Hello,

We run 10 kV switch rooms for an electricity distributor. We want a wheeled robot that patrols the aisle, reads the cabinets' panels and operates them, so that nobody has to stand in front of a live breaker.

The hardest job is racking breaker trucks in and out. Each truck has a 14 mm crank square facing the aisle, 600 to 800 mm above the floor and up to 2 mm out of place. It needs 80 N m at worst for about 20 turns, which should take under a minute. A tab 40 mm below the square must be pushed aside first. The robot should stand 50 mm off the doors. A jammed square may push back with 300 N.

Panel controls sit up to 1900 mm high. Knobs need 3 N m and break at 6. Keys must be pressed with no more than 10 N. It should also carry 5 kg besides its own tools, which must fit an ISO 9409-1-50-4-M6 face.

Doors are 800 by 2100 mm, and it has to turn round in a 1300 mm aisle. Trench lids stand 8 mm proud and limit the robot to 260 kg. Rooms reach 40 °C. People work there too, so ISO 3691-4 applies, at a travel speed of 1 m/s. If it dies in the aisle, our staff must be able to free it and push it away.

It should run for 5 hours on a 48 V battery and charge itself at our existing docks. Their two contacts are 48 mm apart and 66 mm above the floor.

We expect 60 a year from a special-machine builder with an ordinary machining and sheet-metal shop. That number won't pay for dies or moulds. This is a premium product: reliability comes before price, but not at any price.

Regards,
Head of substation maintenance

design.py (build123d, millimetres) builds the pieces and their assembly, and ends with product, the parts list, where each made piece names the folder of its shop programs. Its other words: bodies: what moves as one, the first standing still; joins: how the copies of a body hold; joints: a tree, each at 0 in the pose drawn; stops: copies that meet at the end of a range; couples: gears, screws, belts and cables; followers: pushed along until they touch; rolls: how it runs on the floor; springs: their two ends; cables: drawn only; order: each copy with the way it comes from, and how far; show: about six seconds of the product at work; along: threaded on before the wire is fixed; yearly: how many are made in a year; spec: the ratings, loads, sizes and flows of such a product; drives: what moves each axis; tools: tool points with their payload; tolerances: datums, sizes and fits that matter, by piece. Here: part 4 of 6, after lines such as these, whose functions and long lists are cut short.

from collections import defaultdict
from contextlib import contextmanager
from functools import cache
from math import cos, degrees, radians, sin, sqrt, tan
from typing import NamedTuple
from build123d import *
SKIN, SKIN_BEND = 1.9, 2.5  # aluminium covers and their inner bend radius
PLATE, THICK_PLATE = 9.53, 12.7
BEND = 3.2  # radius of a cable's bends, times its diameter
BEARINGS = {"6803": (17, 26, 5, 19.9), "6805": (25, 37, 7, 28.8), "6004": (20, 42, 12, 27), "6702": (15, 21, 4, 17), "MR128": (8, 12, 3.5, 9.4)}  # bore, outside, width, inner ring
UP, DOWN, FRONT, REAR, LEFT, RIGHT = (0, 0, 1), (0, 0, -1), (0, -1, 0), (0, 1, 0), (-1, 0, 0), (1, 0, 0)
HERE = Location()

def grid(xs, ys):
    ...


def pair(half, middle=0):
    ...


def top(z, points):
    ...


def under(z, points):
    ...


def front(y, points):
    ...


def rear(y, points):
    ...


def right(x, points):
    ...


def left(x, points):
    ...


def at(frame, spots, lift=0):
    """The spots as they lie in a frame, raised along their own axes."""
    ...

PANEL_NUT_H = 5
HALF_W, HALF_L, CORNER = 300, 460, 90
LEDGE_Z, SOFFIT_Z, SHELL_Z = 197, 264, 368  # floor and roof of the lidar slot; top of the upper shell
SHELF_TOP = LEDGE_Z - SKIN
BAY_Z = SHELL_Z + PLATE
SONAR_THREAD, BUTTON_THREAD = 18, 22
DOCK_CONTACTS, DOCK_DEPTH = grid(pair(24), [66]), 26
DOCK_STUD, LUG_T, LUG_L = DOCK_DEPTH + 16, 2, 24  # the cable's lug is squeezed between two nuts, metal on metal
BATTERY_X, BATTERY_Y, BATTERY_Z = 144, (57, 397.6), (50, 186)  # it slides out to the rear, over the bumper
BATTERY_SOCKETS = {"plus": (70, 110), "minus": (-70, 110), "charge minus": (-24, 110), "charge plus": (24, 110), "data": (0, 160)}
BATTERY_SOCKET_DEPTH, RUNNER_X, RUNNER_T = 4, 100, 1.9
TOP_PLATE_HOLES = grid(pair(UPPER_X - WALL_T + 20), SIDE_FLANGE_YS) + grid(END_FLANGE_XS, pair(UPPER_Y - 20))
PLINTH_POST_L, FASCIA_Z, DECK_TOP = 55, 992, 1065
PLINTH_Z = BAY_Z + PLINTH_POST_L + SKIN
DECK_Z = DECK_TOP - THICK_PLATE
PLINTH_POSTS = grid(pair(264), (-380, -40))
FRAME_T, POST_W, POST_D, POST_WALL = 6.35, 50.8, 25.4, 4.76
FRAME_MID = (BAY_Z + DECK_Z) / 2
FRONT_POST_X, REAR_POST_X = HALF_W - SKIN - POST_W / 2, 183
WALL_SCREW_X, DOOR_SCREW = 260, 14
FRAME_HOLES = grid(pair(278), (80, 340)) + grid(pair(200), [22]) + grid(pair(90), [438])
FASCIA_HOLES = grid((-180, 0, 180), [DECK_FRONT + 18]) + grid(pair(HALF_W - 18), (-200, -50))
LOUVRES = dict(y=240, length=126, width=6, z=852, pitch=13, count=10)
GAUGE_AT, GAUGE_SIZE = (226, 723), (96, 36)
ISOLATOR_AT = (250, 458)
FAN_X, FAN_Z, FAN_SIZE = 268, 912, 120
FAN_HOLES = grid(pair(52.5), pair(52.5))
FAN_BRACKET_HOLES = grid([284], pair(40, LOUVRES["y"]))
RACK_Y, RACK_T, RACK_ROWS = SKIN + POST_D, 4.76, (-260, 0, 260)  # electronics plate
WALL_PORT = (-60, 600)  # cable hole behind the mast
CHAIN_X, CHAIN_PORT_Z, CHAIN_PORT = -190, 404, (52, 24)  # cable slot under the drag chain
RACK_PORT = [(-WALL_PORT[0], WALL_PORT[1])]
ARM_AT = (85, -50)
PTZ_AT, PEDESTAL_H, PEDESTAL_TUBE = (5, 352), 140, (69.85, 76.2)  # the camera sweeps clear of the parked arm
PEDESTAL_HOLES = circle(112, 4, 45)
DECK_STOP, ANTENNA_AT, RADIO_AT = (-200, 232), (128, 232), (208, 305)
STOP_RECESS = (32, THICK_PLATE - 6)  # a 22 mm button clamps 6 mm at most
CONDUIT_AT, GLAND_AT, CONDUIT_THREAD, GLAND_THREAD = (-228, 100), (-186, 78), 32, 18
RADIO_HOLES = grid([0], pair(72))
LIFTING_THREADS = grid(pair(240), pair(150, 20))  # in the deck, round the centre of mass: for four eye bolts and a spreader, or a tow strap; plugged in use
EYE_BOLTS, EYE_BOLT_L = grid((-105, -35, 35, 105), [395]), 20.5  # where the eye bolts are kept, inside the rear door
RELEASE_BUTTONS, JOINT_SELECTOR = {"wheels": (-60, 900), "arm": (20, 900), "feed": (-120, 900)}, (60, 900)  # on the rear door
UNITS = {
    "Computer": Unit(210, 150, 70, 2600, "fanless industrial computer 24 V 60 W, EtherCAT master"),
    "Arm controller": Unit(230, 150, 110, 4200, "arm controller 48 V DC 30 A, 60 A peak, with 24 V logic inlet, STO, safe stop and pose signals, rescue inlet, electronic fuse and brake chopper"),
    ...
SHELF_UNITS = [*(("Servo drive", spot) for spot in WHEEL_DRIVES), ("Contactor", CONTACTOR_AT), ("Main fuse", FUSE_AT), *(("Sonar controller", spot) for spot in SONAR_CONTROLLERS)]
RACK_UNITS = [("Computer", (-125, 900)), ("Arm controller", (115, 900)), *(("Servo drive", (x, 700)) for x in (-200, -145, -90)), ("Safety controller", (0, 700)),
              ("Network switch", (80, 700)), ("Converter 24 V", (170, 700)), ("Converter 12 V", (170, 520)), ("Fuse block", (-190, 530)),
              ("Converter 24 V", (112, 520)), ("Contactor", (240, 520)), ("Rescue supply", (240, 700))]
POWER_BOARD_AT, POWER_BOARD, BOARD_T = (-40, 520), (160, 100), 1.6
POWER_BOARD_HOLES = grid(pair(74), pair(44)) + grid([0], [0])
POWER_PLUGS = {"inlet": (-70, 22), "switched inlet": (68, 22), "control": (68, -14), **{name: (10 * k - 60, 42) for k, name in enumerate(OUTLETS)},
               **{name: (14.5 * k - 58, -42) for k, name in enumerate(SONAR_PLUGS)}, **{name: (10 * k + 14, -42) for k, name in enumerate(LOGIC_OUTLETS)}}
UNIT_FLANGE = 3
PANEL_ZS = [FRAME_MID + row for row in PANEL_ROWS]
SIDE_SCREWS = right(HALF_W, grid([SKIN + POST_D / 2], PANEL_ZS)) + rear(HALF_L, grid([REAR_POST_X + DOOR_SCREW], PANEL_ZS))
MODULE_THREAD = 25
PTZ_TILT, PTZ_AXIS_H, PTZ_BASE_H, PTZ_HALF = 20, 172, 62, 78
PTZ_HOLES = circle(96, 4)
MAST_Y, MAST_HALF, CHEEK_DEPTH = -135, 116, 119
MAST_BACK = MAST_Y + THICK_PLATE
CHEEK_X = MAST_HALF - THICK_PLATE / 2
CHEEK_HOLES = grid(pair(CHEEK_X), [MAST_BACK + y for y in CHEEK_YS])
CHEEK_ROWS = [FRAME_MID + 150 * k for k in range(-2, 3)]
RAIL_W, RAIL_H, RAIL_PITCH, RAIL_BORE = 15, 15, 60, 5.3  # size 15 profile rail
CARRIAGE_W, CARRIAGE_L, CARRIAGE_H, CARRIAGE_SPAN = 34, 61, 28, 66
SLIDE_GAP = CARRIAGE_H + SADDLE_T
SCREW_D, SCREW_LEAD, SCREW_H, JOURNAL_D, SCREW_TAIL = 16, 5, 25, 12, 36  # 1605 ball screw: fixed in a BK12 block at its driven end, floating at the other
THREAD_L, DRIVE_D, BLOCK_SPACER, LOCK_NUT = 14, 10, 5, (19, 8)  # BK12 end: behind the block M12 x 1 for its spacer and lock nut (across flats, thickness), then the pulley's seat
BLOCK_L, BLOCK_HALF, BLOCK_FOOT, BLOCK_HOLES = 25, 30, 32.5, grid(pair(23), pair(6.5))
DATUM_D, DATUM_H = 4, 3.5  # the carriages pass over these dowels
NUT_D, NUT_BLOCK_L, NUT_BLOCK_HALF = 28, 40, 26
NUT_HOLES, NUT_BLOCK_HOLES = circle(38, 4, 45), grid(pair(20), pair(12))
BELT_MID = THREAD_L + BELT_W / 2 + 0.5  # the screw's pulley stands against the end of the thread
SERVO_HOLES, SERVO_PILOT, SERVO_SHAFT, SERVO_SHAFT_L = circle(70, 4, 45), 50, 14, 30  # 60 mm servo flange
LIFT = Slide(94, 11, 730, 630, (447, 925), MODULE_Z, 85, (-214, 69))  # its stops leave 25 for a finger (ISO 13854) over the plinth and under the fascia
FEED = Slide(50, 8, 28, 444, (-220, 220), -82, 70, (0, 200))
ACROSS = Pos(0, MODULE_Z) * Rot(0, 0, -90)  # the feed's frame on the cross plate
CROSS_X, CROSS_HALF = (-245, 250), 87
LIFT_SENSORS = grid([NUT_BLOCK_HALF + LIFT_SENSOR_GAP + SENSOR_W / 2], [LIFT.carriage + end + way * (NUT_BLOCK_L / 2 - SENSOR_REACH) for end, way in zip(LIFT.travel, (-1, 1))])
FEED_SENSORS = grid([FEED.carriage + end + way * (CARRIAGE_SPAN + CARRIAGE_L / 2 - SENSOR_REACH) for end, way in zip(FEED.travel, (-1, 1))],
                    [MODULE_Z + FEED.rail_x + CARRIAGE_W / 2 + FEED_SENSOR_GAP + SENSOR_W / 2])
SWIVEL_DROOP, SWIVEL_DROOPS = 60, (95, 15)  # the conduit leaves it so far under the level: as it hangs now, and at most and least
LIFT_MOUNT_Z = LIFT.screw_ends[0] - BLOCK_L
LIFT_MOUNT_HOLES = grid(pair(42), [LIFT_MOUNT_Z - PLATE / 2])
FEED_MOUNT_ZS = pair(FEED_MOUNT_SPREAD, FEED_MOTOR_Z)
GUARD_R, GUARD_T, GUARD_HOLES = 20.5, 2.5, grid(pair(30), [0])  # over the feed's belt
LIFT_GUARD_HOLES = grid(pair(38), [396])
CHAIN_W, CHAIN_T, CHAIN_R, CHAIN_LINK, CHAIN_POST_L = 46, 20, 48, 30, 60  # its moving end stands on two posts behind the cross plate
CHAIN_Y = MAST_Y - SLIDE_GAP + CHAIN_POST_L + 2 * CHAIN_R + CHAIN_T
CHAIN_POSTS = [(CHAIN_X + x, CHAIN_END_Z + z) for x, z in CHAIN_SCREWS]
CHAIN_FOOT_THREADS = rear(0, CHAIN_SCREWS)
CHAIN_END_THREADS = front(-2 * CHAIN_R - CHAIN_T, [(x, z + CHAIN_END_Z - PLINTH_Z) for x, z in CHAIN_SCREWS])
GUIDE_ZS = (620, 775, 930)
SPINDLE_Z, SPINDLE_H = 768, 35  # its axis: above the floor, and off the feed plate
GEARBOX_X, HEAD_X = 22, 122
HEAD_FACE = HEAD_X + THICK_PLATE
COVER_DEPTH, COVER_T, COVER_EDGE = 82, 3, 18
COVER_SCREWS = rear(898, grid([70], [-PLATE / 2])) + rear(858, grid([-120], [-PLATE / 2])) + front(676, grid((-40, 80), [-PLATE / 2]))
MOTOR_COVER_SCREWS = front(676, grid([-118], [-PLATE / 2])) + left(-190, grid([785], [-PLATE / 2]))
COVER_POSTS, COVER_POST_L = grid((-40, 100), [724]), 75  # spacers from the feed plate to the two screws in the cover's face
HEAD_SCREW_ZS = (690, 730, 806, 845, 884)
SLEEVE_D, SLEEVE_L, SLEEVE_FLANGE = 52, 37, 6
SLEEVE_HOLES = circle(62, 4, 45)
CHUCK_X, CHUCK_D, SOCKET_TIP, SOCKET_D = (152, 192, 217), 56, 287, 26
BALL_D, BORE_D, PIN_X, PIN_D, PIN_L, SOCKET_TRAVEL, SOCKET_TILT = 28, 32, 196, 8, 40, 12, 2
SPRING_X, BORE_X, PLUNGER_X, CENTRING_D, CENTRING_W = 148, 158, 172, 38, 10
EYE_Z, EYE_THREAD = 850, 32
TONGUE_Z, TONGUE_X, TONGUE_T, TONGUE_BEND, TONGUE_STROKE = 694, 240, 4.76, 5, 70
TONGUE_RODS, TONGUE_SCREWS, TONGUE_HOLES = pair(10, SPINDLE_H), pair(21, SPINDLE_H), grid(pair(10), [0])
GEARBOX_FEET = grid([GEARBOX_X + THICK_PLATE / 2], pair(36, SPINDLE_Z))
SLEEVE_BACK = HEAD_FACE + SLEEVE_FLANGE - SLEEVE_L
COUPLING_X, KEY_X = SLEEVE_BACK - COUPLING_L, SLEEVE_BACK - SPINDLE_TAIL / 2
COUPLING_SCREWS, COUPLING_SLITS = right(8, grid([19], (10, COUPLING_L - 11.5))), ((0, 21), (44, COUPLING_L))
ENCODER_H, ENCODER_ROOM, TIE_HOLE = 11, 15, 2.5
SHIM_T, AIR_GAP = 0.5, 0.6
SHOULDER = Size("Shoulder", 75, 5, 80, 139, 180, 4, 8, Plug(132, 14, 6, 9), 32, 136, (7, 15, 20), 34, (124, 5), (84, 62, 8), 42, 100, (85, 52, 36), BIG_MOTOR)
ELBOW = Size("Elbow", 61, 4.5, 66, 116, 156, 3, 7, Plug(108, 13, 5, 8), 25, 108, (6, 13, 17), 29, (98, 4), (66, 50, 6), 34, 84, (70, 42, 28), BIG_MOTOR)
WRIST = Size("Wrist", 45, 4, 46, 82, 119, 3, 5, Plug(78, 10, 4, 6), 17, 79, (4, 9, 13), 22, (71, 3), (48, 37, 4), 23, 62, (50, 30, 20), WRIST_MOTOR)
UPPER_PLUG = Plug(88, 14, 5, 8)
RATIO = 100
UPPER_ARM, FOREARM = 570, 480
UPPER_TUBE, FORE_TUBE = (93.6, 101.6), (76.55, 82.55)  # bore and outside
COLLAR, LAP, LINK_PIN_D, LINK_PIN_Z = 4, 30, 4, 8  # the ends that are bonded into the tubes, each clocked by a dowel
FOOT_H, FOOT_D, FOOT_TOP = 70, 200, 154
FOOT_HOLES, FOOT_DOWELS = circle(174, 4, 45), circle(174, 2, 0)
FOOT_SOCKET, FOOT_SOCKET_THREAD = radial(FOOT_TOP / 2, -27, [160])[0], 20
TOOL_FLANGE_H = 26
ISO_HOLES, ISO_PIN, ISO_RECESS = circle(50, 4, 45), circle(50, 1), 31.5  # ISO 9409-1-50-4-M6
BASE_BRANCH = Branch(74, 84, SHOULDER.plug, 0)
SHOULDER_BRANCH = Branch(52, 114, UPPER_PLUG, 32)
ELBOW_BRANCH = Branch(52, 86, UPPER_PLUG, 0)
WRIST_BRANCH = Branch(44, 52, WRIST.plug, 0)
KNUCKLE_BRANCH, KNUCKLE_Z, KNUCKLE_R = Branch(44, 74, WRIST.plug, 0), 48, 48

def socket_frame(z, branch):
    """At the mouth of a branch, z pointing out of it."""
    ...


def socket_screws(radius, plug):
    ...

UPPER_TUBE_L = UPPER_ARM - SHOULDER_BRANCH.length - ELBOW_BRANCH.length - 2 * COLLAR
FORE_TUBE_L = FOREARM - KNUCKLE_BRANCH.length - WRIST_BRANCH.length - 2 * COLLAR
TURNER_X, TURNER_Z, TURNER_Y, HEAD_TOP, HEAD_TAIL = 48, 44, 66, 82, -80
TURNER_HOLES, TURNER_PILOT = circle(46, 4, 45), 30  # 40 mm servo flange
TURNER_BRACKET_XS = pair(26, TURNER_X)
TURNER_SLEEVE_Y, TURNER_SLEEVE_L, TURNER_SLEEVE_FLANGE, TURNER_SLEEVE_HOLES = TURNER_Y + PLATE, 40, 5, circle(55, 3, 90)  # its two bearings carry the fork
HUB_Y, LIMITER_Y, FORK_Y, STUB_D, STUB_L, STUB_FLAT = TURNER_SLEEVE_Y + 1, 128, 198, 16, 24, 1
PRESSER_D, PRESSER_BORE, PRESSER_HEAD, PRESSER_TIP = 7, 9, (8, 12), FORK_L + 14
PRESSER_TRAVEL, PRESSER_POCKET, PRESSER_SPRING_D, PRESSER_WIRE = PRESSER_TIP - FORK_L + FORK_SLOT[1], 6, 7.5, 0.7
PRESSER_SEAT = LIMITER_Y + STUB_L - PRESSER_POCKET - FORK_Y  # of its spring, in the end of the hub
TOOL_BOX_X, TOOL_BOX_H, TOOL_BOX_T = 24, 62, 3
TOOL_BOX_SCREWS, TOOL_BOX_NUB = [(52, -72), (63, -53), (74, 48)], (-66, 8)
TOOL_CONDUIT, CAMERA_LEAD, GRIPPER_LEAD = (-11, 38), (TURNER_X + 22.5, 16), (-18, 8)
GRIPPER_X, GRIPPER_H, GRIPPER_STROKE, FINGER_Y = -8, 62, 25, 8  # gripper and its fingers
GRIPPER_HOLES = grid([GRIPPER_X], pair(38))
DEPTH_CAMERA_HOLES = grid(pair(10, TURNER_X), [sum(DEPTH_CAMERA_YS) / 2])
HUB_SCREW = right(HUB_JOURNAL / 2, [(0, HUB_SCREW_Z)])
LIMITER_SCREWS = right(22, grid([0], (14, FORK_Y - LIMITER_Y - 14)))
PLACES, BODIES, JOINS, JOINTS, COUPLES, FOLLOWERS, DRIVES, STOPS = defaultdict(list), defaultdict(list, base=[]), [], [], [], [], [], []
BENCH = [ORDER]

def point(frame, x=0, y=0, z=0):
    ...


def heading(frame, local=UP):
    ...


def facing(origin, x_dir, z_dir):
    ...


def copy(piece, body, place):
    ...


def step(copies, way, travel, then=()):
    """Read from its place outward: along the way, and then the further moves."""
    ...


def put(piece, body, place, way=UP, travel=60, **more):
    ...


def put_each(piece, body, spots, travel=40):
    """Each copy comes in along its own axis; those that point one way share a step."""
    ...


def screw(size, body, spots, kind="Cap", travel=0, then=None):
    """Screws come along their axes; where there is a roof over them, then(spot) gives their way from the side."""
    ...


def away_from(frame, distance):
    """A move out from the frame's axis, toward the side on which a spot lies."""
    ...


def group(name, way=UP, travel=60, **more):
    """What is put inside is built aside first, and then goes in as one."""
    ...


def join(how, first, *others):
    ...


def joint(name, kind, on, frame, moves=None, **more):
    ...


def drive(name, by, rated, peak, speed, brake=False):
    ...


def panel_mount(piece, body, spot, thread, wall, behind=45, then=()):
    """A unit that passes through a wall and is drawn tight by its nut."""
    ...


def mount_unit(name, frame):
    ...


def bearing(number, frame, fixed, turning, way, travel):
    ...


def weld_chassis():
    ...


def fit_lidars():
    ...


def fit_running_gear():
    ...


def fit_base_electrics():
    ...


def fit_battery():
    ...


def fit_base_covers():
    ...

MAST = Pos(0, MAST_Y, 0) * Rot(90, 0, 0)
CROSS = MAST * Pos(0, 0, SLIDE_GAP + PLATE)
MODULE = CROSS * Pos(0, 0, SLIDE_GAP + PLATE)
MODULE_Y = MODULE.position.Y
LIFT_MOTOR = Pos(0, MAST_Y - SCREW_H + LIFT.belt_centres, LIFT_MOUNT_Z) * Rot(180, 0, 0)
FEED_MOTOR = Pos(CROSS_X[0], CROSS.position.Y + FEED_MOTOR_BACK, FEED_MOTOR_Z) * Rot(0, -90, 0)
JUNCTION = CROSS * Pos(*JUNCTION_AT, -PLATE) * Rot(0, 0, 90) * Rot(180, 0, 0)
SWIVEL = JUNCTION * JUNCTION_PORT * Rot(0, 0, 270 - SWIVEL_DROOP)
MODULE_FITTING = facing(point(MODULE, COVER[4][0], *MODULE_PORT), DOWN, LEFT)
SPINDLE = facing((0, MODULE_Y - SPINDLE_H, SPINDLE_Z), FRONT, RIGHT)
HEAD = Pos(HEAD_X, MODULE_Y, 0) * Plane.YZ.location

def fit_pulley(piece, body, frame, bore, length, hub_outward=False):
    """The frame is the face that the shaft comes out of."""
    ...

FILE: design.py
def fit_slide(name, slide, plate, frame, fixed, motor, mount, mount_way, mount_screws, thrust):
    """Rails, carriages, ball screw, servo and belt of one slide, on the plate that is there."""
    for dowel in put_each("Dowel 4x10", fixed, at(frame, top(DATUM_H - 10, slide.datum_spots)), 20):
        join("press", dowel, plate)
    with group(f"{name} motor", mount_way, 160):
        servo = step([copy("Slide motor", fixed, motor), copy("Slide motor shaft", f"{name} motor", motor)], heading(motor, DOWN), 45)
        driver = fit_pulley("Motor pulley", f"{name} motor", motor, SERVO_SHAFT, 6)
        put(f"{name.capitalize()} motor mount", fixed, mount, heading(motor), 45)
        screw("M4x16", fixed, at(motor, under(-7, SERVO_HOLES)), "Button", 130)
    screw(mount_screws[0], fixed, mount_screws[1], travel=60)
    title, out, along = name.capitalize(), heading(frame), heading(frame, REAR)
    shaft, turning = frame * Pos(0, slide.screw_ends[0], SCREW_H) * Rot(-90, 0, 0), f"{name} screw"
    nut_place, length = shaft * Pos(0, 0, slide.carriage + NUT_BLOCK_L / 2 - slide.screw_ends[0]), slide.screw_ends[1] - slide.screw_ends[0]
    for x in pair(slide.rail_x):
        put(f"{title} rail", fixed, frame * Pos(x, slide.rail_middle), out, 30)
    screw("M4x16", fixed, at(frame, top(RAIL_H - RAIL_BORE, slide.rail_spots)))
    carriages = []
    for x, y in grid(pair(slide.rail_x), pair(CARRIAGE_SPAN, slide.carriage)):
        carriages.append(put("Carriage", name, frame * Pos(x, y), along, slide.rail_middle + slide.rail_length / 2 - y + 50))
    stops = put_each("End stop", fixed, at(frame, top(0, slide.stop_spots)), 30)
    STOPS.extend({"joint": name, "at": end, "between": [carriage, stop]} for end, carriage, stop in zip(slide.travel, carriages, stops))
    with group(turning, out, 60):
        parts = step([copy(f"{title} ball screw", turning, shaft), copy(f"{title} ball nut", name, nut_place)], out, 60)
        put("Nut block", name, nut_place, heading(shaft, DOWN), 480)
        screw("M5x20", name, at(nut_place, top(10, NUT_HOLES)))
        for unit, y, z, way in zip(("Bearing block", "Floating block"), slide.blocks, (-BLOCK_L, length), (DOWN, UP)):
            support = step([copy(unit, fixed, frame * Pos(0, y)), copy(f"{unit} ring", turning, shaft * Pos(0, 0, z))], heading(shaft, way), 80)
        join("press", support[1], parts[0])  # the floating end's bearing
        put("Screw lock nut", turning, shaft * Pos(0, 0, -BLOCK_L - BLOCK_SPACER), heading(shaft, DOWN), 40)
        driven = fit_pulley("Screw pulley", turning, shaft * Pos(0, 0, -BLOCK_L) * Rot(180, 0, 0), DRIVE_D, 8, hub_outward=True)
    screw("M6x40", fixed, at(frame, top(BLOCK_FOOT, slide.block_spots)))
    a, b = Vector(point(shaft, z=-BLOCK_L - BELT_MID)), Vector(point(motor, z=BELT_MID))
    belt = copy(f"{title} belt", fixed, facing((a + b) / 2, b - a, along))
    BENCH[-1].append({"put": [belt], "in_place": "wound"})  # an endless belt: laid round the motor's pulley and slid onto the screw's while the motor is loose
    joint(name, "slide", fixed, nut_place, range=list(slide.travel))
    joint(turning, "hinge", fixed, shaft)
    joint(f"{name} motor", "hinge", fixed, motor * Rot(180, 0, 0))
    COUPLES.append({"follows": turning, "drive": name, "ratio": -360 / SCREW_LEAD, "between": parts, "unit": True})
    COUPLES.append({"follows": f"{name} motor", "drive": turning, "between": [driver, driven], "belt": belt})
    drive(name, servo, *thrust, 50, True)


def fit_saddles(name, slide, frame):
    put_each("Saddle", name, at(frame, top(CARRIAGE_H, grid(pair(slide.rail_x), [slide.carriage]))))


def screw_moving_plate(name, slide, frame):
    screw("M4x30", name, at(frame, top(SLIDE_GAP + PLATE - 4.5, slide.saddle_spots)))
    screw("M5x12", name, at(frame, top(SLIDE_GAP + PLATE - 5.5, slide.nut_spots)))


def fit_limit_switches(body, frame, spots, turn):
    put_each("Limit switch", body, [spot * Rot(0, 0, turn) for spot in at(frame, top(0, spots))], 20)
    screw("M4x20", body, at(frame, top(14, spots)))

def build_mast():
    with group("mast", UP, 60):
        plate = put("Mast plate", "base", MAST)
        for piece, x in zip(("Left mast cheek", "Mast cheek"), pair(CHEEK_X)):
            put(piece, "base", Pos(x, MAST_BACK, 0) * Plane.YZ.location, REAR)
        screw("M5x16", "base", at(MAST, top(-5.5, grid(pair(CHEEK_X), CHEEK_ROWS))))
        fit_slide("lift", LIFT, plate, MAST, "base", LIFT_MOTOR, Pos(0, LIFT_MOTOR.position.Y, LIFT_MOUNT_Z - PLATE), REAR,
                  ("M5x16", at(MAST, top(-5.5, LIFT_MOUNT_HOLES))), (720, 1000))  # 0.64 N m on a 5 mm lead
        put("Lift belt guard", "base", Pos(0, MAST_Y, 0), FRONT)
        screw("M3x10", "base", at(MAST, top(GUARD_T, LIFT_GUARD_HOLES)), "Button", 50)
        fit_limit_switches("base", MAST, LIFT_SENSORS, 0)
        put("Chain guide", "base", HERE, LEFT)
        screw("M4x8", "base", left(-MAST_HALF - SKIN, grid([MAST_BACK + CHEEK_DEPTH / 2 + 30], GUIDE_ZS)), "Button")
        put("Top plate", "base", Pos(0, 0, SHELL_Z), DOWN)
        screw("M6x20", "base", under(SHELL_Z, CHEEK_HOLES))
    screw("M6x18", "base", top(BAY_Z, TOP_PLATE_HOLES), "Button")


def build_module():
    fit_saddles("lift", LIFT, MAST)
    plate = put("Cross plate", "lift", CROSS, FRONT)
    screw_moving_plate("lift", LIFT, MAST)
    put("Junction box", "lift", JUNCTION, LEFT, 120)
    screw("M4x8", "lift", at(JUNCTION, top(UNIT_FLANGE, UNITS["Junction box"].holes)), then=lambda spot: [(0, 0, -40), (-160, 0, 0)])
    step([copy("Swivel base", "lift", SWIVEL), copy("Swivel elbow", "swivel", SWIVEL)], REAR, 12, then=[(-160, 0, 0)])
    joint("swivel", "hinge", "lift", SWIVEL, range=[SWIVEL_DROOP - droop for droop in SWIVEL_DROOPS], holds_by="load")  # the conduit turns it
    chain = Pos(CHAIN_X, CHAIN_Y, PLINTH_Z)
    with group("drag chain", UP, 640):
        step([copy("Drag chain", "base", chain), copy("Drag chain loop", "lift", chain)], UP, 60)
        put_each(f"Standoff M4x{CHAIN_POST_L}", "lift", at(chain, CHAIN_END_THREADS), 20)
    screw("M4x6", "base", at(chain, CHAIN_FOOT_THREADS, SKIN), "Button")
    screw("M4x12", "lift", at(CROSS, top(-4.5, CHAIN_POSTS)))
    # In work the feed pushes with the socket's spring, 50 N. Its current limit is 200 N, under the 220 at which the braked base slews on a smooth floor.
    fit_slide("feed", FEED, plate, CROSS * ACROSS, "lift", FEED_MOTOR, FEED_MOTOR * Pos(0, 0, PLATE) * Rot(0, 180, 0), LEFT,
              ("M4x16", left(CROSS_X[0] - PLATE, grid([CROSS.position.Y + PLATE / 2], FEED_MOUNT_ZS))), (200, 200))
    put("Belt guard", "lift", FEED_MOTOR * Pos(0, 0, PLATE), LEFT, 40)
    screw("M3x10", "lift", at(FEED_MOTOR, top(PLATE + GUARD_T, GUARD_HOLES)), "Button", 40)
    fit_limit_switches("lift", CROSS, FEED_SENSORS, 90)
    fit_saddles("feed", FEED, CROSS * ACROSS)
    bracket = facing((GEARBOX_X, MODULE_Y - SPINDLE_H, SPINDLE_Z), UP, RIGHT)
    with group("feed plate", FRONT):
        put("Feed plate", "feed", MODULE)
        put("Gearbox bracket", "feed", bracket, FRONT)
        screw("M6x20", "feed", at(MODULE, under(-PLATE, GEARBOX_FEET)), "Countersunk")
    screw_moving_plate("feed", FEED, CROSS * ACROSS)
    gear, coupling = SPINDLE * Pos(0, 0, GEARBOX_X), SPINDLE * Pos(0, 0, COUPLING_X)
    motor = step([copy("Spindle motor", "feed", gear), copy("Spindle motor output", "spindle", gear)], LEFT, 50)
    screw("M5x16", "feed", at(bracket, top(THICK_PLATE - 5.5, SERVO_HOLES)))
    bellows = put("Coupling", "spindle", coupling, RIGHT, 40)
    tongue = HEAD * Pos(-SPINDLE_H, TONGUE_Z)
    with group("head", RIGHT, 100):
        put("Head plate", "feed", HEAD)
        sleeve = SPINDLE * Pos(0, 0, HEAD_FACE)
        put("Bearing sleeve", "feed", sleeve, RIGHT, 40)
        screw("M4x16", "feed", at(sleeve, top(SLEEVE_FLANGE, SLEEVE_HOLES)))
        bearing("6004", SPINDLE * Pos(0, 0, SLEEVE_BACK), "feed", "spindle", LEFT, 20)
        bearing("6004", sleeve * Pos(0, 0, SLEEVE_FLANGE - BEARINGS["6004"][2]), "feed", "spindle", RIGHT, 20)
        spindle = put("Spindle", "spindle", SPINDLE, RIGHT, 70)
        put("Spindle key", "spindle", SPINDLE, FRONT, 30)
        put("Socket spring", "spindle", SPINDLE * Pos(0, 0, SPRING_X), RIGHT, 70)
        put("Socket plunger", "plunger", SPINDLE, RIGHT, 50)
        socket_copy = put("Socket", "socket", SPINDLE, RIGHT, 40)
        pin = join("press", put("Socket pin", "socket", SPINDLE * right(-PIN_L / 2, [(0, PIN_X)])[0], FRONT, 50), socket_copy)
        ring = join("glue", put("Centring ring", "spindle", SPINDLE * Pos(0, 0, CHUCK_X[2] - CENTRING_W), RIGHT, 90), spindle)
        panel_mount("Socket camera", "feed", HEAD * Pos(-SPINDLE_H - 3, EYE_Z, THICK_PLATE), EYE_THREAD, THICK_PLATE, 52)
    screw("M5x20", "feed", at(HEAD, top(THICK_PLATE, grid([PLATE / 2], HEAD_SCREW_ZS))))
    screw("M8x25", "spindle", at(coupling, COUPLING_SCREWS), travel=60)
    join("clamp", bellows, motor[1], spindle)
    slide = step([copy("Tongue slide", "feed", tongue), copy("Tongue rods", "tongue", tongue)], DOWN, 40)
    screw("M4x20", "feed", at(HEAD, top(THICK_PLATE, [(-h, TONGUE_Z) for h in TONGUE_SCREWS])), travel=130)
    put("Tongue", "tongue", tongue * Pos(0, 0, TONGUE_X - HEAD_X), RIGHT)
    screw("M4x12", "tongue", at(tongue, top(TONGUE_X - HEAD_X + TONGUE_T, TONGUE_HOLES)))
    with group("motor cover", FRONT, 100):
        put("Motor cover", "feed", MODULE)
        panel_mount("Module fitting", "feed", MODULE_FITTING, MODULE_THREAD, COVER_T, 12, [(0, 80, 0)])
    put_each(f"Standoff M3x{COVER_POST_L}", "feed", at(MODULE, top(0, COVER_POSTS)), 100)
    put("Module cover", "feed", MODULE, FRONT, 100)
    screw("M3x12", "feed", at(MODULE, top(COVER_DEPTH, COVER_POSTS)), "Painted")
    screw("M3x10", "feed", at(MODULE, MOTOR_COVER_SCREWS + COVER_SCREWS), "Button")
    joint("spindle", "hinge", "feed", SPINDLE * Pos(0, 0, HEAD_X))
    joint("socket", "slide", "spindle", SPINDLE * Pos(0, 0, PLUNGER_X), "plunger", range=[-SOCKET_TRAVEL, 0])
    STOPS.extend({"joint": "socket", "at": end, "between": [pin, spindle]} for end in (0, -SOCKET_TRAVEL))
    joint("float", "ball", "plunger", SPINDLE * Pos(0, 0, PIN_X), "socket", range={"tilt": pair(SOCKET_TILT), "lean": pair(SOCKET_TILT), "turn": pair(0.25)}, holds_by=[ring, socket_copy])
    joint("tongue", "slide", "feed", tongue, range=[-TONGUE_STROKE, 0])
    drive("spindle", motor, 55, 80, 240)  # 1.27 N m at 50 : 1; the current limit sets the peak
    drive("tongue", slide, 50, 100, 50)


RACK = facing((0, RACK_Y, 0), LEFT, REAR)
POWER_BOARD_PLACE = RACK * Pos(*POWER_BOARD_AT, RACK_T + 10)


def build_cabinet():
    with group("cabinet", UP, 6, then=[(0, 720, 0)]):
        foot = put("Foot ring", "base", Pos(0, 0, BAY_Z))
        posts = [put("Front post", "base", Pos(side * FRONT_POST_X, SKIN + POST_D / 2, FRAME_MID) * Rot(0, 90 - 90 * side, 0)) for side in (1, -1)]
        posts += [put("Rear post", "base", Pos(x, HALF_L - SKIN - POST_D / 2, FRAME_MID)) for x in pair(REAR_POST_X)]
        join("weld", foot, *posts)
        join("weld", put("Head ring", "base", Pos(0, 0, DECK_Z - FRAME_T)), *posts)
        wall = put("Front wall", "base", Pos(0, SKIN, 0) * Rot(90, 0, 0), FRONT)
        screw("M4x8", "base", front(0, grid(pair(WALL_SCREW_X), PANEL_ZS)), "Button")
        for piece, port in (("Grommet", WALL_PORT), ("Chain grommet", (CHAIN_X, CHAIN_PORT_Z))):
            join("glue", put(piece, "base", front(SKIN, [port])[0], FRONT, 20), wall)
        join("glue", put("Bay liner", "base", HERE, FRONT, 20), wall)
    screw("M6x16", "base", top(BAY_Z + FRAME_T, FRAME_HOLES), travel=24, then=lambda spot: [(-spot.position.X, 200 - spot.position.Y, 0), (400, 0, 0)])
    with group("electrics", REAR, 10, then=[(620, 0, 0)]):
        join("glue", put("Electronics plate", "base", RACK), *put_each("Grommet", "base", at(RACK, top(RACK_T - SKIN, RACK_PORT)), 20))
        for name, (x, z) in RACK_UNITS:
            mount_unit(name, RACK * Pos(x, z, RACK_T))
        put_each("Standoff M3x10", "base", at(POWER_BOARD_PLACE, top(-10, POWER_BOARD_HOLES)))
        put("Power board", "base", POWER_BOARD_PLACE, REAR, 130)
        screw("M3x6", "base", at(POWER_BOARD_PLACE, top(BOARD_T, POWER_BOARD_HOLES)))
    screw("M4x10", "base", at(RACK, top(RACK_T, grid(pair(FRONT_POST_X), [FRAME_MID + row for row in RACK_ROWS]))))
    for side in (1, -1):
        frame = Pos(side * FAN_X, LOUVRES["y"], 0) * Rot(0, 0, 90 - 90 * side)
        with group(f"fan {side:+}", DOWN, 30):
            put("Fan bracket", "base", frame * Pos(0, 0, DECK_Z - FRAME_T))
            put("Fan", "base", frame * left(0, [(0, FAN_Z)])[0], heading(frame, LEFT))
            screw("M4x12", "base", at(frame, right(SKIN, [(y, FAN_Z + z) for y, z in FAN_HOLES])))
        screw("M4x6", "base", under(DECK_Z - FRAME_T - SKIN, [(side * x, y) for x, y in FAN_BRACKET_HOLES]))
    put_each(f"Standoff M4x{PLINTH_POST_L}", "base", top(BAY_Z, PLINTH_POSTS))
    with group("plinth", FRONT, 480):
        band = put("Plinth band", "base", HERE)
        sheet = join("weld", put("Plinth top", "base", Pos(0, 0, PLINTH_Z - SKIN)), band)
        join("glue", put("Edge trim", "base", Pos(0, 0, PLINTH_Z - SKIN), REAR, 250), sheet)
    screw("M4x8", "base", top(PLINTH_Z, PLINTH_POSTS), "Painted")


def deck_spot(spot):
    return Pos(*spot, DECK_TOP)


CAMERA = Pos(*PTZ_AT, DECK_TOP + PEDESTAL_H)


def fit_deck():
    with group("deck", UP, 80):
        put("Deck", "base", Pos(0, 0, DECK_Z))
        with group("fascia", DOWN):
            flange = put("Fascia flange", "base", Pos(0, 0, DECK_Z - SKIN))
            join("weld", put("Fascia", "base", HERE, DOWN), flange)
        screw("M4x10", "base", under(DECK_Z - SKIN, FASCIA_HOLES))
        panel_mount("Deck stop button", "base", deck_spot(DECK_STOP) * Pos(0, 0, -STOP_RECESS[1]), BUTTON_THREAD, THICK_PLATE - STOP_RECESS[1])
        panel_mount("Antenna", "base", deck_spot(ANTENNA_AT), GLAND_THREAD, THICK_PLATE, 22)
        panel_mount("Gland", "base", deck_spot(GLAND_AT), GLAND_THREAD, THICK_PLATE, 20)
        panel_mount("Conduit fitting", "base", deck_spot(CONDUIT_AT), CONDUIT_THREAD, THICK_PLATE, 20)
    screw("M6x20", "base", top(DECK_TOP, FRAME_HOLES), "Countersunk")
    screw("M6x25", "base", top(DECK_TOP, CHEEK_HOLES), "Countersunk")
    screw("M12x12", "base", top(DECK_TOP, LIFTING_THREADS), "Set")
    put("Radio", "base", deck_spot(RADIO_AT))
    screw("M4x12", "base", at(deck_spot(RADIO_AT), top(UNIT_FLANGE, RADIO_HOLES)))
    tilt = CAMERA * Pos(0, 0, PTZ_AXIS_H) * Rot(0, -PTZ_TILT, 0)
    with group("pedestal"):
        tube_copy = put("Pedestal", "base", deck_spot(PTZ_AT))
        join("weld", put("Pedestal flange", "base", deck_spot(PTZ_AT), DOWN), tube_copy)
        join("weld", put("Pedestal head", "base", CAMERA * Pos(0, 0, -FRAME_T)), tube_copy)
    screw("M5x16", "base", at(deck_spot(PTZ_AT), top(FRAME_T, PEDESTAL_HOLES)), travel=PEDESTAL_H + 20)
    parts = [copy("Camera base", "base", CAMERA), copy("Camera body", "pan", CAMERA), copy("Camera heads", "tilt", tilt)]
    step(parts + [copy("Camera window", "tilt", spot) for spot in at(tilt, right(72, grid(pair(PTZ_HALF), [0])))], UP, 60)
    screw("M5x12", "base", at(CAMERA, under(-FRAME_T, PTZ_HOLES)), then=away_from(CAMERA, 100))
    joint("pan", "hinge", "base", CAMERA * Pos(0, 0, PTZ_BASE_H), range=[-170, 170])
    joint("tilt", "hinge", "pan", tilt * Rot(90, 0, 0), range=[-90 - PTZ_TILT, 90 - PTZ_TILT])
    drive("pan", parts[:2], 3, 6, 60)
    drive("tilt", parts[1:], 3, 6, 60)


def close_cabinet():
    with group("right panel", RIGHT, 130):
        panel = put("Right panel", "base", HERE)
        panel_mount("Isolator", "base", right(HALF_W, [ISOLATOR_AT])[0], BUTTON_THREAD, SKIN)
        join("snap", put("Battery gauge", "base", Pos(HALF_W, *GAUGE_AT) * Plane.YZ.location, RIGHT, 30), panel)
    screw("M4x8", "base", SIDE_SCREWS, "Painted")
    put("Left panel", "base", HERE, LEFT, 130)
    screw("M4x8", "base", left(-HALF_W, grid([SKIN + POST_D / 2], PANEL_ZS)) + rear(HALF_L, grid([-REAR_POST_X - DOOR_SCREW], PANEL_ZS)), "Painted")
    for spot in top(BAY_Z, EYE_BOLTS):
        put("Eye bolt", "base", spot, UP, 40, then=[(0, 120, 0)])
    with group("rear door", REAR):
        put("Rear door", "base", Pos(0, HALF_L, 0) * Rot(90, 0, 0))
        for spot in rear(HALF_L, RELEASE_BUTTONS.values()):
            panel_mount("Release button", "base", spot, BUTTON_THREAD, SKIN)
        panel_mount("Joint selector", "base", rear(HALF_L, [JOINT_SELECTOR])[0], BUTTON_THREAD, SKIN)
    screw("M4x8", "base", rear(HALF_L, grid(pair(REAR_POST_X - DOOR_SCREW), PANEL_ZS)), "Painted")


# The arm as it stands: turns of the six joints, and the frames of their housings and outputs.
SWING, LEAN, FOLD, WRIST_PITCH, WRIST_TURN, TOOL_ROLL = 180, 44, 29, 85, -90, -180
WRIST_MOUTH = socket_frame(WRIST.branch_z, WRIST_BRANCH)
FOOT = deck_spot(ARM_AT) * Pos(0, 0, FOOT_H)
OUT_1 = FOOT * Pos(0, 0, SHOULDER.drop)
J1 = OUT_1 * Rot(0, 0, SWING)
OUT_2 = J1 * socket_frame(SHOULDER.branch_z, BASE_BRANCH) * Pos(0, 0, SHOULDER.drop)
J2 = OUT_2 * Rot(0, 0, 180 + LEAN)
J3 = J2 * Pos(UPPER_ARM, 0, SHOULDER.branch_z - ELBOW.branch_z) * Rot(0, 0, 180)
OUT_3 = J3 * Rot(0, 0, FOLD)
KNUCKLE = OUT_3 * Pos(0, 0, -ELBOW.drop) * Rot(180, 0, 0)
J4 = KNUCKLE * Pos(FOREARM, 0, KNUCKLE_Z - WRIST.branch_z) * Rot(0, 0, 180)
OUT_4 = J4 * Rot(0, 0, WRIST_PITCH)
J5 = OUT_4 * Pos(0, 0, -WRIST.drop) * WRIST_MOUTH.inverse()
OUT_5 = J5 * Rot(0, 0, WRIST_TURN)
J6 = OUT_5 * Pos(0, 0, -WRIST.drop) * WRIST_MOUTH.inverse()
OUT_6 = J6 * Rot(0, 0, TOOL_ROLL)
TOOL_FLANGE = OUT_6 * Pos(0, 0, -WRIST.drop)
TOOL = TOOL_FLANGE * Pos(0, 0, -TOOL_FLANGE_H) * Rot(180, 0, 0)
UPPER_LINK = J2 * socket_frame(SHOULDER.branch_z, SHOULDER_BRANCH)
FORE_LINK = KNUCKLE * socket_frame(KNUCKLE_Z, KNUCKLE_BRANCH)
UPPER_REACH, FORE_REACH = 78, 68
UPPER_CLAMPS = [UPPER_LINK * Pos(0, 0, z) * Rot(0, 0, turn) for z, turn in ((108, 180), (330, 120))]
FORE_CLAMPS = [FORE_LINK * Pos(0, 0, z) * Rot(0, 0, -108) for z in (26, FORE_TUBE_L - 18)]
JOINT_SCREWS = {  # reducer, output flange, bearing plate, brake
    SHOULDER: ("M5x25", "M8x20", "M3x16", "M3x25"), ELBOW: ("M4x20", "M6x16", "M3x16", "M3x25"), WRIST: ("M3x16", "M4x12", "M3x12", "M3x16")}
# At 100 : 1 the motors give 14.3, 13.8 and 10 N m for each ampere: 12.5, 6.3 and 3.1 A for the rated torque, and 30, 15 and 7 A for the peak, which lasts a second.
RATINGS = {SHOULDER: (178, 430, 150), ELBOW: (87, 204, 150), WRIST: (31, 70, 180)}


def build_joint(name, size, housing_piece, frame, output, case, driven):
    """The housing with all in it belongs to the body case, the output to the body driven."""
    kind, motor, rotor, inward, outward = size.name, size.motor, f"{name} rotor", heading(frame), heading(frame, DOWN)
    ring_screw, output_screw, plate_screw, brake_screw = JOINT_SCREWS[size]

    def z(height):
        return frame * Pos(0, 0, height)

    can = put(f"{kind} motor can", case, frame)
    stator = join("glue", put(f"{kind} stator", case, z(size.stator_z), inward), can)
    lower = bearing(motor.bearing, z(size.bearing_z), case, rotor, inward, 70)
    with group(rotor, inward, 100):
        shaft = put(f"{kind} motor shaft", rotor, frame)
        magnets = join("glue", put(f"{kind} rotor", rotor, z(size.stator_z), inward, 90), shaft)
    with group(f"{name} bearing plate", inward, 50):
        plate = put(f"{kind} bearing plate", case, z(size.can_end))
        upper = bearing(motor.bearing, z(size.can_end), case, rotor, outward, 20)
        join("glue", put(f"{motor.name} lead grommet", case, z(size.can_end) * Pos(size.lead_at), inward, 20), plate)
    screw(plate_screw, case, at(frame, top(size.plate_top, size.can_holes)))
    step([copy(f"{motor.name} brake", case, z(size.plate_top)), copy(f"{motor.name} brake disc", rotor, z(size.plate_top))], inward, 35)
    screw(brake_screw, case, at(frame, top(size.plate_top + motor.brake[1] - 3.5, size.brake_holes)))
    gear = step([copy(f"{kind} reducer ring", case, frame), copy(f"{kind} reducer output", driven, output), copy(f"{kind} wave generator", rotor, frame)], outward, 40)
    join("press", shaft, lower[1], upper[1])
    join("glue", shaft, gear[2])
    join("press", can, lower[0])
    join("press", plate, upper[0])
    shell = put(housing_piece, case, frame, inward, 140)
    screw(ring_screw, case, at(frame, under(size.flange_z[0], size.ring_holes)))
    join("glue", put(f"{kind} dust seal", case, frame, outward, 15), shell)
    join("press", put("Dowel 4x10", driven, output * top(-size.gap - 5, size.dowel)[0], outward, 12), gear[1])
    with group(f"{name} output", outward, 170):
        flange = put(f"{kind} output flange", driven, output)
        centre = join("press", put(f"{kind} centre tube", driven, z(-size.drop), inward, 40), flange)
    screw(output_screw, driven, at(output, under(-size.drop, size.output_holes)))
    bearing(motor.tube_bearing, z(size.encoder_z + 4 - BEARINGS[motor.tube_bearing][2]), rotor, driven, inward, 70)
    put_each(f"Standoff M3x{motor.brake[1] + ENCODER_ROOM}", case, at(frame, top(size.plate_top, size.post_holes)), 90)
    for which, body, carrier, shim_z in (("motor", rotor, shaft, -SHIM_T), ("output", driven, centre, 4)):
        put(f"{motor.name} {which} shim", body, z(size.encoder_z + shim_z), inward, 70)
        join("glue", put(f"{motor.name} {which} encoder", body, z(size.encoder_z), inward, 70), carrier)
    with group(f"{name} board", inward, 70):
        board = put(f"{motor.name} drive board", case, z(size.board_z))
        join("solder", put("Read head", case, z(size.board_z) * Pos(size.shaft_d / 2 + 5, 0), outward, 10), board)
        join("solder", board, *put_each(f"{motor.name} bus plug", case, at(z(size.board_z + BOARD_T), motor.bus_plugs.values()), 10))
    put_each(f"Standoff M3x{size.post_l}", case, at(frame, top(size.board_z + BOARD_T, size.post_holes)), 60)
    COUPLES.append({"follows": rotor, "drive": name, "ratio": -RATIO, "between": [gear[2], gear[1]], "unit": True})
    drive(name, [stator, magnets], *RATINGS[size], True)


def fit_cap(name, size, frame, case):
    """The caps go on last, when the bus has been threaded from board to board and plugged."""
    with group(f"{name} cap", heading(frame), 80):
        cap = put(f"{size.name} cap", case, frame)
        join("glue", put(f"{size.name} cap ring", case, frame, heading(frame, DOWN), 30), cap)
    screw("M3x8", case, at(frame, top(size.board_z + BOARD_T + size.post_l + 2.5, size.post_holes)), travel=20)


def arm_joint(name, size, frame, on, moves, case, limit, angle=0):
    """The range is the controller's, about the middle of the joint's travel; angle is where it stands now."""
    fit_cap(name, size, frame, case)
    joint(name, "hinge", on, frame, moves, range=[-limit - angle, limit - angle])
    joint(f"{name} rotor", "hinge", case, frame)


def lock(size, body, mouth, radius, plug):
    screw(size, body, at(mouth, socket_screws(radius, plug)), "Countersunk", 30)


def build_link(name, body, piece, mouth, stock, length, clamps):
    with group(name, heading(mouth), 30):
        link = put(f"{piece} tube", body, mouth * Pos(0, 0, COLLAR))
        for place in clamps:
            join("clamp", put(f"{piece} clamp", body, place, heading(mouth), length), link)
        for end in (mouth, mouth * Pos(0, 0, length + 2 * COLLAR) * Rot(180, 0, 0)):
            join("glue", put(f"{piece} tube end", body, end, heading(end, DOWN), 40), link)
            dowel = end * right(stock[1] / 2 - 8.1, [(0, COLLAR + LINK_PIN_Z)])[0]
            join("press", put("Dowel 4x8", body, dowel, heading(dowel), 20), link)


def build_arm():
    for dowel in put_each("Dowel 6x16", "base", at(deck_spot(ARM_AT), top(-8, FOOT_DOWELS)), 20):
        join("press", dowel, "Deck-1")
    put("Arm foot", "base", FOOT)
    put("Arm socket", "base", FOOT * FOOT_SOCKET, heading(FOOT * FOOT_SOCKET), 30)
    screw("M8x20", "base", at(FOOT, top(10 - FOOT_H, FOOT_HOLES)))
    with group("J1", UP, 30):
        build_joint("J1", SHOULDER, "Base housing", J1, OUT_1, "shoulder", "base")
    lock("M6x20", "base", FOOT, FOOT_TOP / 2, SHOULDER.plug)
    with group("J2", heading(J2), 30):
        build_joint("J2", SHOULDER, "Shoulder housing", J2, OUT_2, "upper arm", "shoulder")
    lock("M6x16", "shoulder", J1 * socket_frame(SHOULDER.branch_z, BASE_BRANCH), BASE_BRANCH.radius, SHOULDER.plug)
    build_link("upper arm", "upper arm", "Upper arm", UPPER_LINK, UPPER_TUBE, UPPER_TUBE_L, UPPER_CLAMPS)
    lock("M5x16", "upper arm", UPPER_LINK, SHOULDER_BRANCH.radius, UPPER_PLUG)
    with group("J3", heading(UPPER_LINK), 30):
        build_joint("J3", ELBOW, "Elbow housing", J3, OUT_3, "upper arm", "forearm")
    lock("M5x16", "upper arm", J3 * socket_frame(ELBOW.branch_z, ELBOW_BRANCH), ELBOW_BRANCH.radius, UPPER_PLUG)
    put("Knuckle", "forearm", KNUCKLE, heading(KNUCKLE), 30)
    lock("M5x12", "forearm", KNUCKLE * Rot(180, 0, 0), ELBOW.radius - 0.5, ELBOW.plug)
    build_link("forearm", "forearm", "Forearm", FORE_LINK, FORE_TUBE, FORE_TUBE_L, FORE_CLAMPS)
    lock("M4x10", "forearm", FORE_LINK, KNUCKLE_BRANCH.radius, WRIST.plug)
    for name, frame, output, case, driven in (("J4", J4, OUT_4, "forearm", "wrist 1"), ("J5", J5, OUT_5, "wrist 1", "wrist 2"), ("J6", J6, OUT_6, "wrist 2", "tool")):
        with group(name, heading(frame, LEFT), 20):
            build_joint(name, WRIST, "Wrist housing", frame, output, case, driven)
        lock("M4x10", case, frame * WRIST_MOUTH, WRIST_BRANCH.radius, WRIST.plug)
    put("Tool flange", "tool", TOOL_FLANGE, heading(TOOL), 20)
    lock("M4x10", "tool", TOOL_FLANGE, WRIST_BRANCH.radius, WRIST.plug)
    # The controller keeps arm and tool head off each other, the camera and the body. J1 and the wrist joints make one whole turn.
    # The wrist's turns are centred where the tool's conduit is unwound, and its bus is threaded without twist there.
    # The conduit is 880 long from its last clip: with its bends it needs 540 parked, and 800 at the most. The arm controller holds these ranges as safe limits.
    arm_joint("J1", SHOULDER, J1, "base", "shoulder", "shoulder", 180)
    arm_joint("J2", SHOULDER, J2, "shoulder", "upper arm", "upper arm", 175, LEAN)
    arm_joint("J3", ELBOW, J3, "upper arm", "forearm", "upper arm", 160, FOLD - 180)
    arm_joint("J4", WRIST, J4, "forearm", "wrist 1", "forearm", 180, 90)
    arm_joint("J5", WRIST, J5, "wrist 1", "wrist 2", "wrist 1", 180, 60)
    arm_joint("J6", WRIST, J6, "wrist 2", "tool", "wrist 2", 180, -60)


TURNER = TOOL * rear(0, [(TURNER_X, TURNER_Z)])[0]
FORK = TURNER * Pos(0, 0, FORK_Y)
TOOL_BOX = TOOL * Pos(0, 0, PLATE)
TOOL_FITTING = TOOL * right(HEAD_TOP, [TOOL_CONDUIT])[0]


def build_tool_head():
    out, along = heading(TOOL), heading(TURNER)
    join("press", put("Dowel 6x16", "tool", TOOL * top(-9, ISO_PIN)[0], out, 20), "Tool flange-1")
    bracket = TURNER * Pos(0, 0, TURNER_Y)
    with group("tool head", out, 20):
        put("Tool plate", "tool", TOOL)
        put("Turner bracket", "tool", bracket, along)
        screw("M4x16", "tool", at(TOOL, rear(TURNER_Y + PLATE, grid(TURNER_BRACKET_XS, [PLATE / 2]))))
        motor = step([copy("Turner motor", "tool", bracket), copy("Turner motor output", "turner", bracket)], heading(TURNER, DOWN), 40)
        screw("M4x12", "tool", at(bracket, top(PLATE - 4.5, TURNER_HOLES)))
        sleeve = TURNER * Pos(0, 0, TURNER_SLEEVE_Y)
        with group("turner sleeve", along, 40):
            shell = put("Turner sleeve", "tool", sleeve)
            for z, way in ((0, DOWN), (TURNER_SLEEVE_L - BEARINGS["6805"][2], UP)):
                join("press", shell, bearing("6805", sleeve * Pos(0, 0, z), "tool", "turner", heading(TURNER, way), 20)[0])
        hub = put("Turner hub", "turner", TURNER * Pos(0, 0, HUB_Y), along, 50)
        screw("M5x8", "turner", at(TURNER * Pos(0, 0, HUB_Y), HUB_SCREW, -0.5), "Set", 30)
        screw("M3x12", "tool", at(sleeve, top(TURNER_SLEEVE_FLANGE, TURNER_SLEEVE_HOLES)), travel=80)
        put("Torque limiter", "turner", TURNER * Pos(0, 0, LIMITER_Y), along, 30)
        put("Finger spring", "turner", FORK * Pos(0, 0, PRESSER_SEAT), along, 60)
        finger = put("Key finger", "key finger", FORK, along, 30)
        fork = put("Knob fork", "turner", FORK, along, 90)
        screw("M5x12", "turner", at(TURNER * Pos(0, 0, LIMITER_Y), LIMITER_SCREWS, -3), "Set")
        with group("tool box", out, 70):
            box = put("Tool box", "tool", TOOL_BOX)
            for insert in put_each("Insert M3", "tool", at(TOOL_BOX, under(0, TOOL_BOX_SCREWS)), 10):
                join("press", insert, box)
            put("Depth camera", "tool", TOOL_BOX * Pos(0, 0, TOOL_BOX_H), out)
            screw("M3x6", "tool", at(TOOL_BOX, under(TOOL_BOX_H - TOOL_BOX_T, DEPTH_CAMERA_HOLES)), "Button")
            panel_mount("Tool fitting", "tool", TOOL_FITTING, CONDUIT_THREAD, TOOL_BOX_T, 12, [heading(TOOL, (0, 0, -70))])
        screw("M3x16", "tool", at(TOOL, under(0, TOOL_BOX_SCREWS)), "Button")
    screw("M6x12", "tool", at(TOOL, top(PLATE - 6.5, ISO_HOLES)), travel=100)
    face = TOOL_BOX * Pos(GRIPPER_X, 0, GRIPPER_H)
    parts = step([copy("Gripper", "tool", TOOL_BOX), copy("Gripper finger", "finger 1", face), copy("Gripper finger", "finger 2", face * Rot(0, 0, 180))], out, 60)
    screw("M4x12", "tool", at(TOOL_BOX, top(6, GRIPPER_HOLES)), travel=110)
    joint("turner", "hinge", "tool", bracket)
    drive("turner", motor, 4, 9, 360)
    joint("key finger", "slide", "turner", FORK * Pos(0, 0, PRESSER_HEAD[1]), range=[-PRESSER_TRAVEL, 0])
    STOPS.extend({"joint": "key finger", "at": end, "between": [finger, stop]} for end, stop in ((0, fork), (-PRESSER_TRAVEL, hub)))
    for k, turn in ((1, -90), (2, 90)):
        joint(f"finger {k}", "slide", "tool", face * Rot(turn, 0, 0), range=[-FINGER_Y, GRIPPER_STROKE - FINGER_Y])
        drive(f"finger {k}", [parts[0], parts[k]], 50, 100, 30)  # one motor moves both fingers together


weld_chassis()
fit_lidars()
fit_running_gear()
fit_base_electrics()
build_mast()
build_module()
build_cabinet()
fit_deck()
close_cabinet()
build_arm()
build_tool_head()
fit_battery()
fit_base_covers()

# ======================================================================================================
# Wiring but for the conduits and the cables in the bay
#
# 48 V, 80 A   battery - main fuse - isolator - fuse block; the dock contacts go to the battery's charge port,
#              which its BMS keeps dead until it sees the charger; the BMS reports to the computer
#   switched   fuse block - two contactors in series - fuse block: five servo drives (15 A, 30 A peak, with brake outputs),
#              the arm controller and the second 24 V converter. Each drive reaches its motor, brake and encoder by one hybrid cable.
#   arm, 30 A  arm controller (60 A peak) - arm socket (30 A) - six drive boards in a chain through the hollow joints (48 V, CAN).
#              J1 and J2 at their rated torque and full speed draw 25 A; the controller slows a move that would take more than 30.
#              The bus is loose PTFE cores in a braid, so that they lie round each other as a joint turns: a CAN pair, and for each pole three of 1 mm2
#              as far as the elbow, and two of 0.75 mm2 beyond, behind a 15 A fuse in the lead. Their contacts are threaded bare, and then latched into the plugs.
#              Each board drives its stator (12.5 A, 30 A peak; in the wrist 3.5 A, 7 A peak) and its brake, and reads both encoder rings
#              by its read head. The last board's free bus plug holds the CAN terminator.
#   rescue, 1 A  fuse block - rescue supply, which has cells of its own - three release buttons on the rear door, on only while held; they work with
#              the battery flat and the contactors open. One lifts both wheel brakes, so that the robot can be pushed.
#              One lifts the feed's brake, so that the socket can be pulled off its square. The third feeds the arm's bus
#              through the arm controller, which lifts the brake of the one joint that the selector names; its board shorts the windings, so that it sinks slowly.
# 24 V, 10 A   first converter - power board: computer, safety controller, network switch, lidars, side sonars, fans, light strips,
#              and the logic of the five servo drives and the arm controller, which stay awake through every stop.
#              The safety controller feeds the contactors' coils, the rocker locks, the sonar controllers and the start buttons' lamps.
#              Each lock's coil (0.33 A) has a safe output and a two-core lead of its own.
#   switched   second converter - the board's second inlet: tongue, pan-tilt motors, turner and gripper (in the arm's conduit)
# 12 V, 5 A    converter - radio
# Data         network switch: computer, arm controller, safety controller, radio, both lidars (their scans, for navigation), and with PoE
#              the pan-tilt camera and the socket camera. Computer: EtherCAT through the safety controller to the five servo drives;
#              RS-485 to the side sonars, tongue, turner and gripper; USB, with 5 V, to the depth camera
# Safety       three stop buttons, two start buttons, two mode switches, safety edge, the safe outputs of both lidars and both sonar controllers,
#              and the arm controller's "parked" signal - safety controller. It reads each drive's safe speed and position over FSoE.
#   emergency  a stop button or a fault: it has the drives brake, opens the STO inputs of the five servo drives and the arm controller, and drops
#              both contactors, one by each channel. It reads their mirror contacts, and waits for a start button.
#   protective a field or the safety edge: drives and arm stop and hold under power, watched for standstill (category 2). The contactors stay in,
#              and the work goes on when the field is clear.
#   fields     it switches the lidars' field sets by safe speed and mode. Travel: long ahead. Work: wheels at standstill; cut back to 50 short of the cabinets
#              on their side, and full on the other three, which also closes the way into that gap. Docking: 0.2 m/s at most, with the charger cut out.
#   low        the two sonars at the leading end are safety-rated, and see what lies under the lidars' plane (ISO 3691-4): their field is 700 long, and
#              covers the robot's width from 600 out; from 1 m/s it stands in 370. In turns, in docking or with a sonar at fault the safe speed
#              is 0.2 m/s, under the 0.3 that ISO 3691-4 allows where detection is muted. The safety edge is a backup: it gives 10, less than the way to a stand.
#   travel     only with the arm parked, the feed at home and the lift within 130 below its parked height, or higher; only then are the rocker locks freed.
# Limits       the four limit switches go to their own drives, which let a slide only creep past one, toward its stop. They aren't in the
#              stop circuit: the feed's rear switch is also its home switch, and is on while it is parked.
# But for the arm's bus plugs, plugs, cable ties and ducts aren't drawn
# ======================================================================================================
CABLES = []
JACKET, PLUS, MOTOR_LEAD, DATA = "black rubber", "red rubber", "#d9772b rubber", "#1f7a5c rubber"


def fixed_point(stop):
    return (stop[0], Vector(stop[1])) if isinstance(stop[0], str) else ("base", Vector(stop))


def add_cable(d, finish, through):
    CABLES.append({"d": d, "finish": finish, "through": [[body, [round(v, 2) for v in p], [round(v, 4) for v in way]] for body, p, way in through]})


def rounded(d, stops):
    """Straight runs from stop to stop with round bends; a stop is a point on the base, or (body, point)."""
    bodies, points = zip(*map(fixed_point, stops))
    ways = [(b - a).normalized() for a, b in zip(points, points[1:])]
    through = [(bodies[0], points[0], ways[0])]
    for body, corner, before, after in zip(bodies[1:], points[1:], ways, ways[1:]):
        back = BEND * d * tan(radians(before.get_angle(after)) / 2)
        through += [(body, corner - before * back, before), (body, corner + after * back, after)]
    through.append((bodies[-1], points[-1], ways[-1]))
    return [here for here, following in zip(through, through[1:]) if (here[1] - following[1]).length > 0.5] + through[-1:]


def lay(d, finish, *stops):
    add_cable(d, finish, rounded(d, stops))


def hang(d, *stops):
    """A conduit that curves freely through (body, point) or, where it is held, (body, point, direction). Corrugated, it bends to two diameters."""
    points = [Vector(stop[1]) for stop in stops]
    ways = [Vector(stop[2]) if len(stop) > 2 else (points[k] - points[k - 1]).normalized() + (points[k + 1] - points[k]).normalized() for k, stop in enumerate(stops)]
    through = [(stop[0], p, way.normalized()) for stop, p, way in zip(stops, points, ways)]
    add_cable(d, JACKET, through)
    return through


def lane():
    """Depth in the cabinet and height in the base at which the next cable runs."""
    return 184 + 9 * (len(CABLES) % 11), 330 + 6 * (len(CABLES) % 5)


def terminal(name, dx=0, dz=0, k=0):
    x, z = [spot for unit, spot in RACK_UNITS if unit == name][k]
    return point(RACK, x + dx, z + dz, RACK_T + UNITS[name].height)


def shelf_terminal(name, dx=0, dy=0, k=0):
    x, y = [spot for unit, spot in SHELF_UNITS if unit == name][k]
    return (x + dx, y + dy, SHELF_TOP + UNITS[name].height)


def battery_socket(name):
    return (*BATTERY_SOCKETS[name], BATTERY_Z[1] - BATTERY_SOCKET_DEPTH)


def plug(name):
    return point(POWER_BOARD_PLACE, *POWER_PLUGS[name], BOARD_T)


def out_of(start):
    return [start, (start[0], lane()[0], start[2])]


def patch(d, finish, start, end):
    lay(d, finish, *out_of(start), *out_of(end)[::-1])


def into_base(d, finish, start, *rest):
    """From the electronics plate down through the top plate, and across to above the first of the rest."""
    y, z = lane()
    x = max(-150, min(150, start[0]))
    lay(d, finish, *out_of(start), (x, y, 410), (x, y, z), (*rest[0][:2], z), *rest)


def under_deck(d, finish, start, spot, z):
    over_units = [(spot[0], lane()[0], 1005), (*spot, 1005)] if spot[1] < 170 else [(*spot, z - 70)]
    lay(d, finish, *out_of(start), *over_units, (*spot, z))


def wire_supply():
    isolator_x, (isolator_y, isolator_z) = HALF_W - 45, ISOLATOR_AT
    fuse_in, fuse_out = shelf_terminal("Main fuse", -16), shelf_terminal("Main fuse", 16)
    plus = battery_socket("plus")
    lay(8, PLUS, plus, (*plus[:2], 310), (*fuse_in[:2], 310), fuse_in)
    lay(8, PLUS, fuse_out, (*fuse_out[:2], isolator_z), (isolator_x, fuse_out[1], isolator_z))
    block_in = terminal("Fuse block", 10, 16)
    lay(8, PLUS, (isolator_x, isolator_y - 5, isolator_z), (block_in[0], isolator_y - 5, isolator_z), (block_in[0], isolator_y - 5, block_in[2]), block_in)
    into_base(8, JACKET, terminal("Fuse block", 38, -16), battery_socket("minus"))
    into_base(4, DATA, terminal("Computer", -30, -50), battery_socket("data"))
    into_base(8, PLUS, terminal("Fuse block", 26, -16), shelf_terminal("Contactor", 16, -5))
    into_base(8, PLUS, terminal("Contactor", 16, -5), shelf_terminal("Contactor", -16, -5))
    patch(8, PLUS, terminal("Contactor", -16, -5), terminal("Fuse block", 10, -16))
    for (x, z), finish, pole in zip(DOCK_CONTACTS, (JACKET, PLUS), ("charge minus", "charge plus")):
        end = battery_socket(pole)
        y = DOCK_DEPTH + PANEL_NUT_H + 4 - HALF_L
        lay(6, finish, (x, y, z + LUG_L), (x, y, 120), (x, -300, 120), (x, -300, 225), (*end[:2], 225), end)
    for k in range(2):
        into_base(7, JACKET, terminal("Fuse block", -2 - 10 * k, -16), shelf_terminal("Servo drive", 0, 40, k))
    loads = [("Arm controller", 0), *(("Servo drive", k) for k in range(3)), ("Converter 24 V", 0), ("Converter 24 V", 1), ("Converter 12 V", 0)]
    patch(4, JACKET, terminal("Fuse block", -38, -16), terminal("Rescue supply", 0, -45))
    for n, (name, k) in enumerate(loads):
        patch(7, JACKET, terminal("Fuse block", -43 + 7.5 * n, 16), terminal(name, 0, -45 if name != "Converter 12 V" else 45, k))
    for k, inlet in enumerate(("inlet", "switched inlet")):
        patch(6, JACKET, terminal("Converter 24 V", 0, 40, k), plug(inlet))
    for name in ("Computer", "Safety controller", "Network switch", "Arm controller"):
        patch(4, JACKET, plug(name.lower()), terminal(name, 0, -38))
    for k in range(3):
        patch(3, JACKET, plug(f"drive {k + 1}"), terminal("Servo drive", 0, -53, k))
    for k in range(2):
        into_base(3, JACKET, plug(f"drive {k + 4}"), shelf_terminal("Servo drive", 0, 52, k))
    patch(4, JACKET, plug("control"), terminal("Safety controller", 18, -38))
    patch(4, DATA, plug("sonar bus"), terminal("Computer", 30, -50))
    into_base(4, JACKET, terminal("Safety controller", -18, -38), shelf_terminal("Contactor", 0, 10))
    patch(4, JACKET, terminal("Safety controller", -9, -38), terminal("Contactor", 0, 10))
    gauge = (HALF_W - 22, *GAUGE_AT)
    lay(4, JACKET, terminal("Fuse block", -30, -16), (220, gauge[1], 514), (220, *gauge[1:]), gauge)


def wire_rescue():
    """The leads to the rear door have a loop, so that it can be stood aside."""
    def to_door(start, spot, dx):
        x, z = spot[0] + dx, spot[1]
        return [(start[0], 330, start[2]), (x, 350, 560), (x, 390, z), (x, HALF_L - 40, z)]

    for k, spot in enumerate((RELEASE_BUTTONS["wheels"], RELEASE_BUTTONS["arm"])):
        start = terminal("Rescue supply", 0, 30 + 14 * k)
        lay(3, PLUS, start, *to_door(start, spot, -6))
    for k, spot in enumerate((RELEASE_BUTTONS["arm"], JOINT_SELECTOR)):
        start = terminal("Arm controller", -70 - 14 * k, -45)
        lay(3, JACKET, start, *to_door(start, spot, 0))
    for k in range(2):
        start = shelf_terminal("Servo drive", 0, -28, k)
        over = (*start[:2], 420)
        lay(3, JACKET, start, over, *to_door(over, RELEASE_BUTTONS["wheels"], 6 * k))
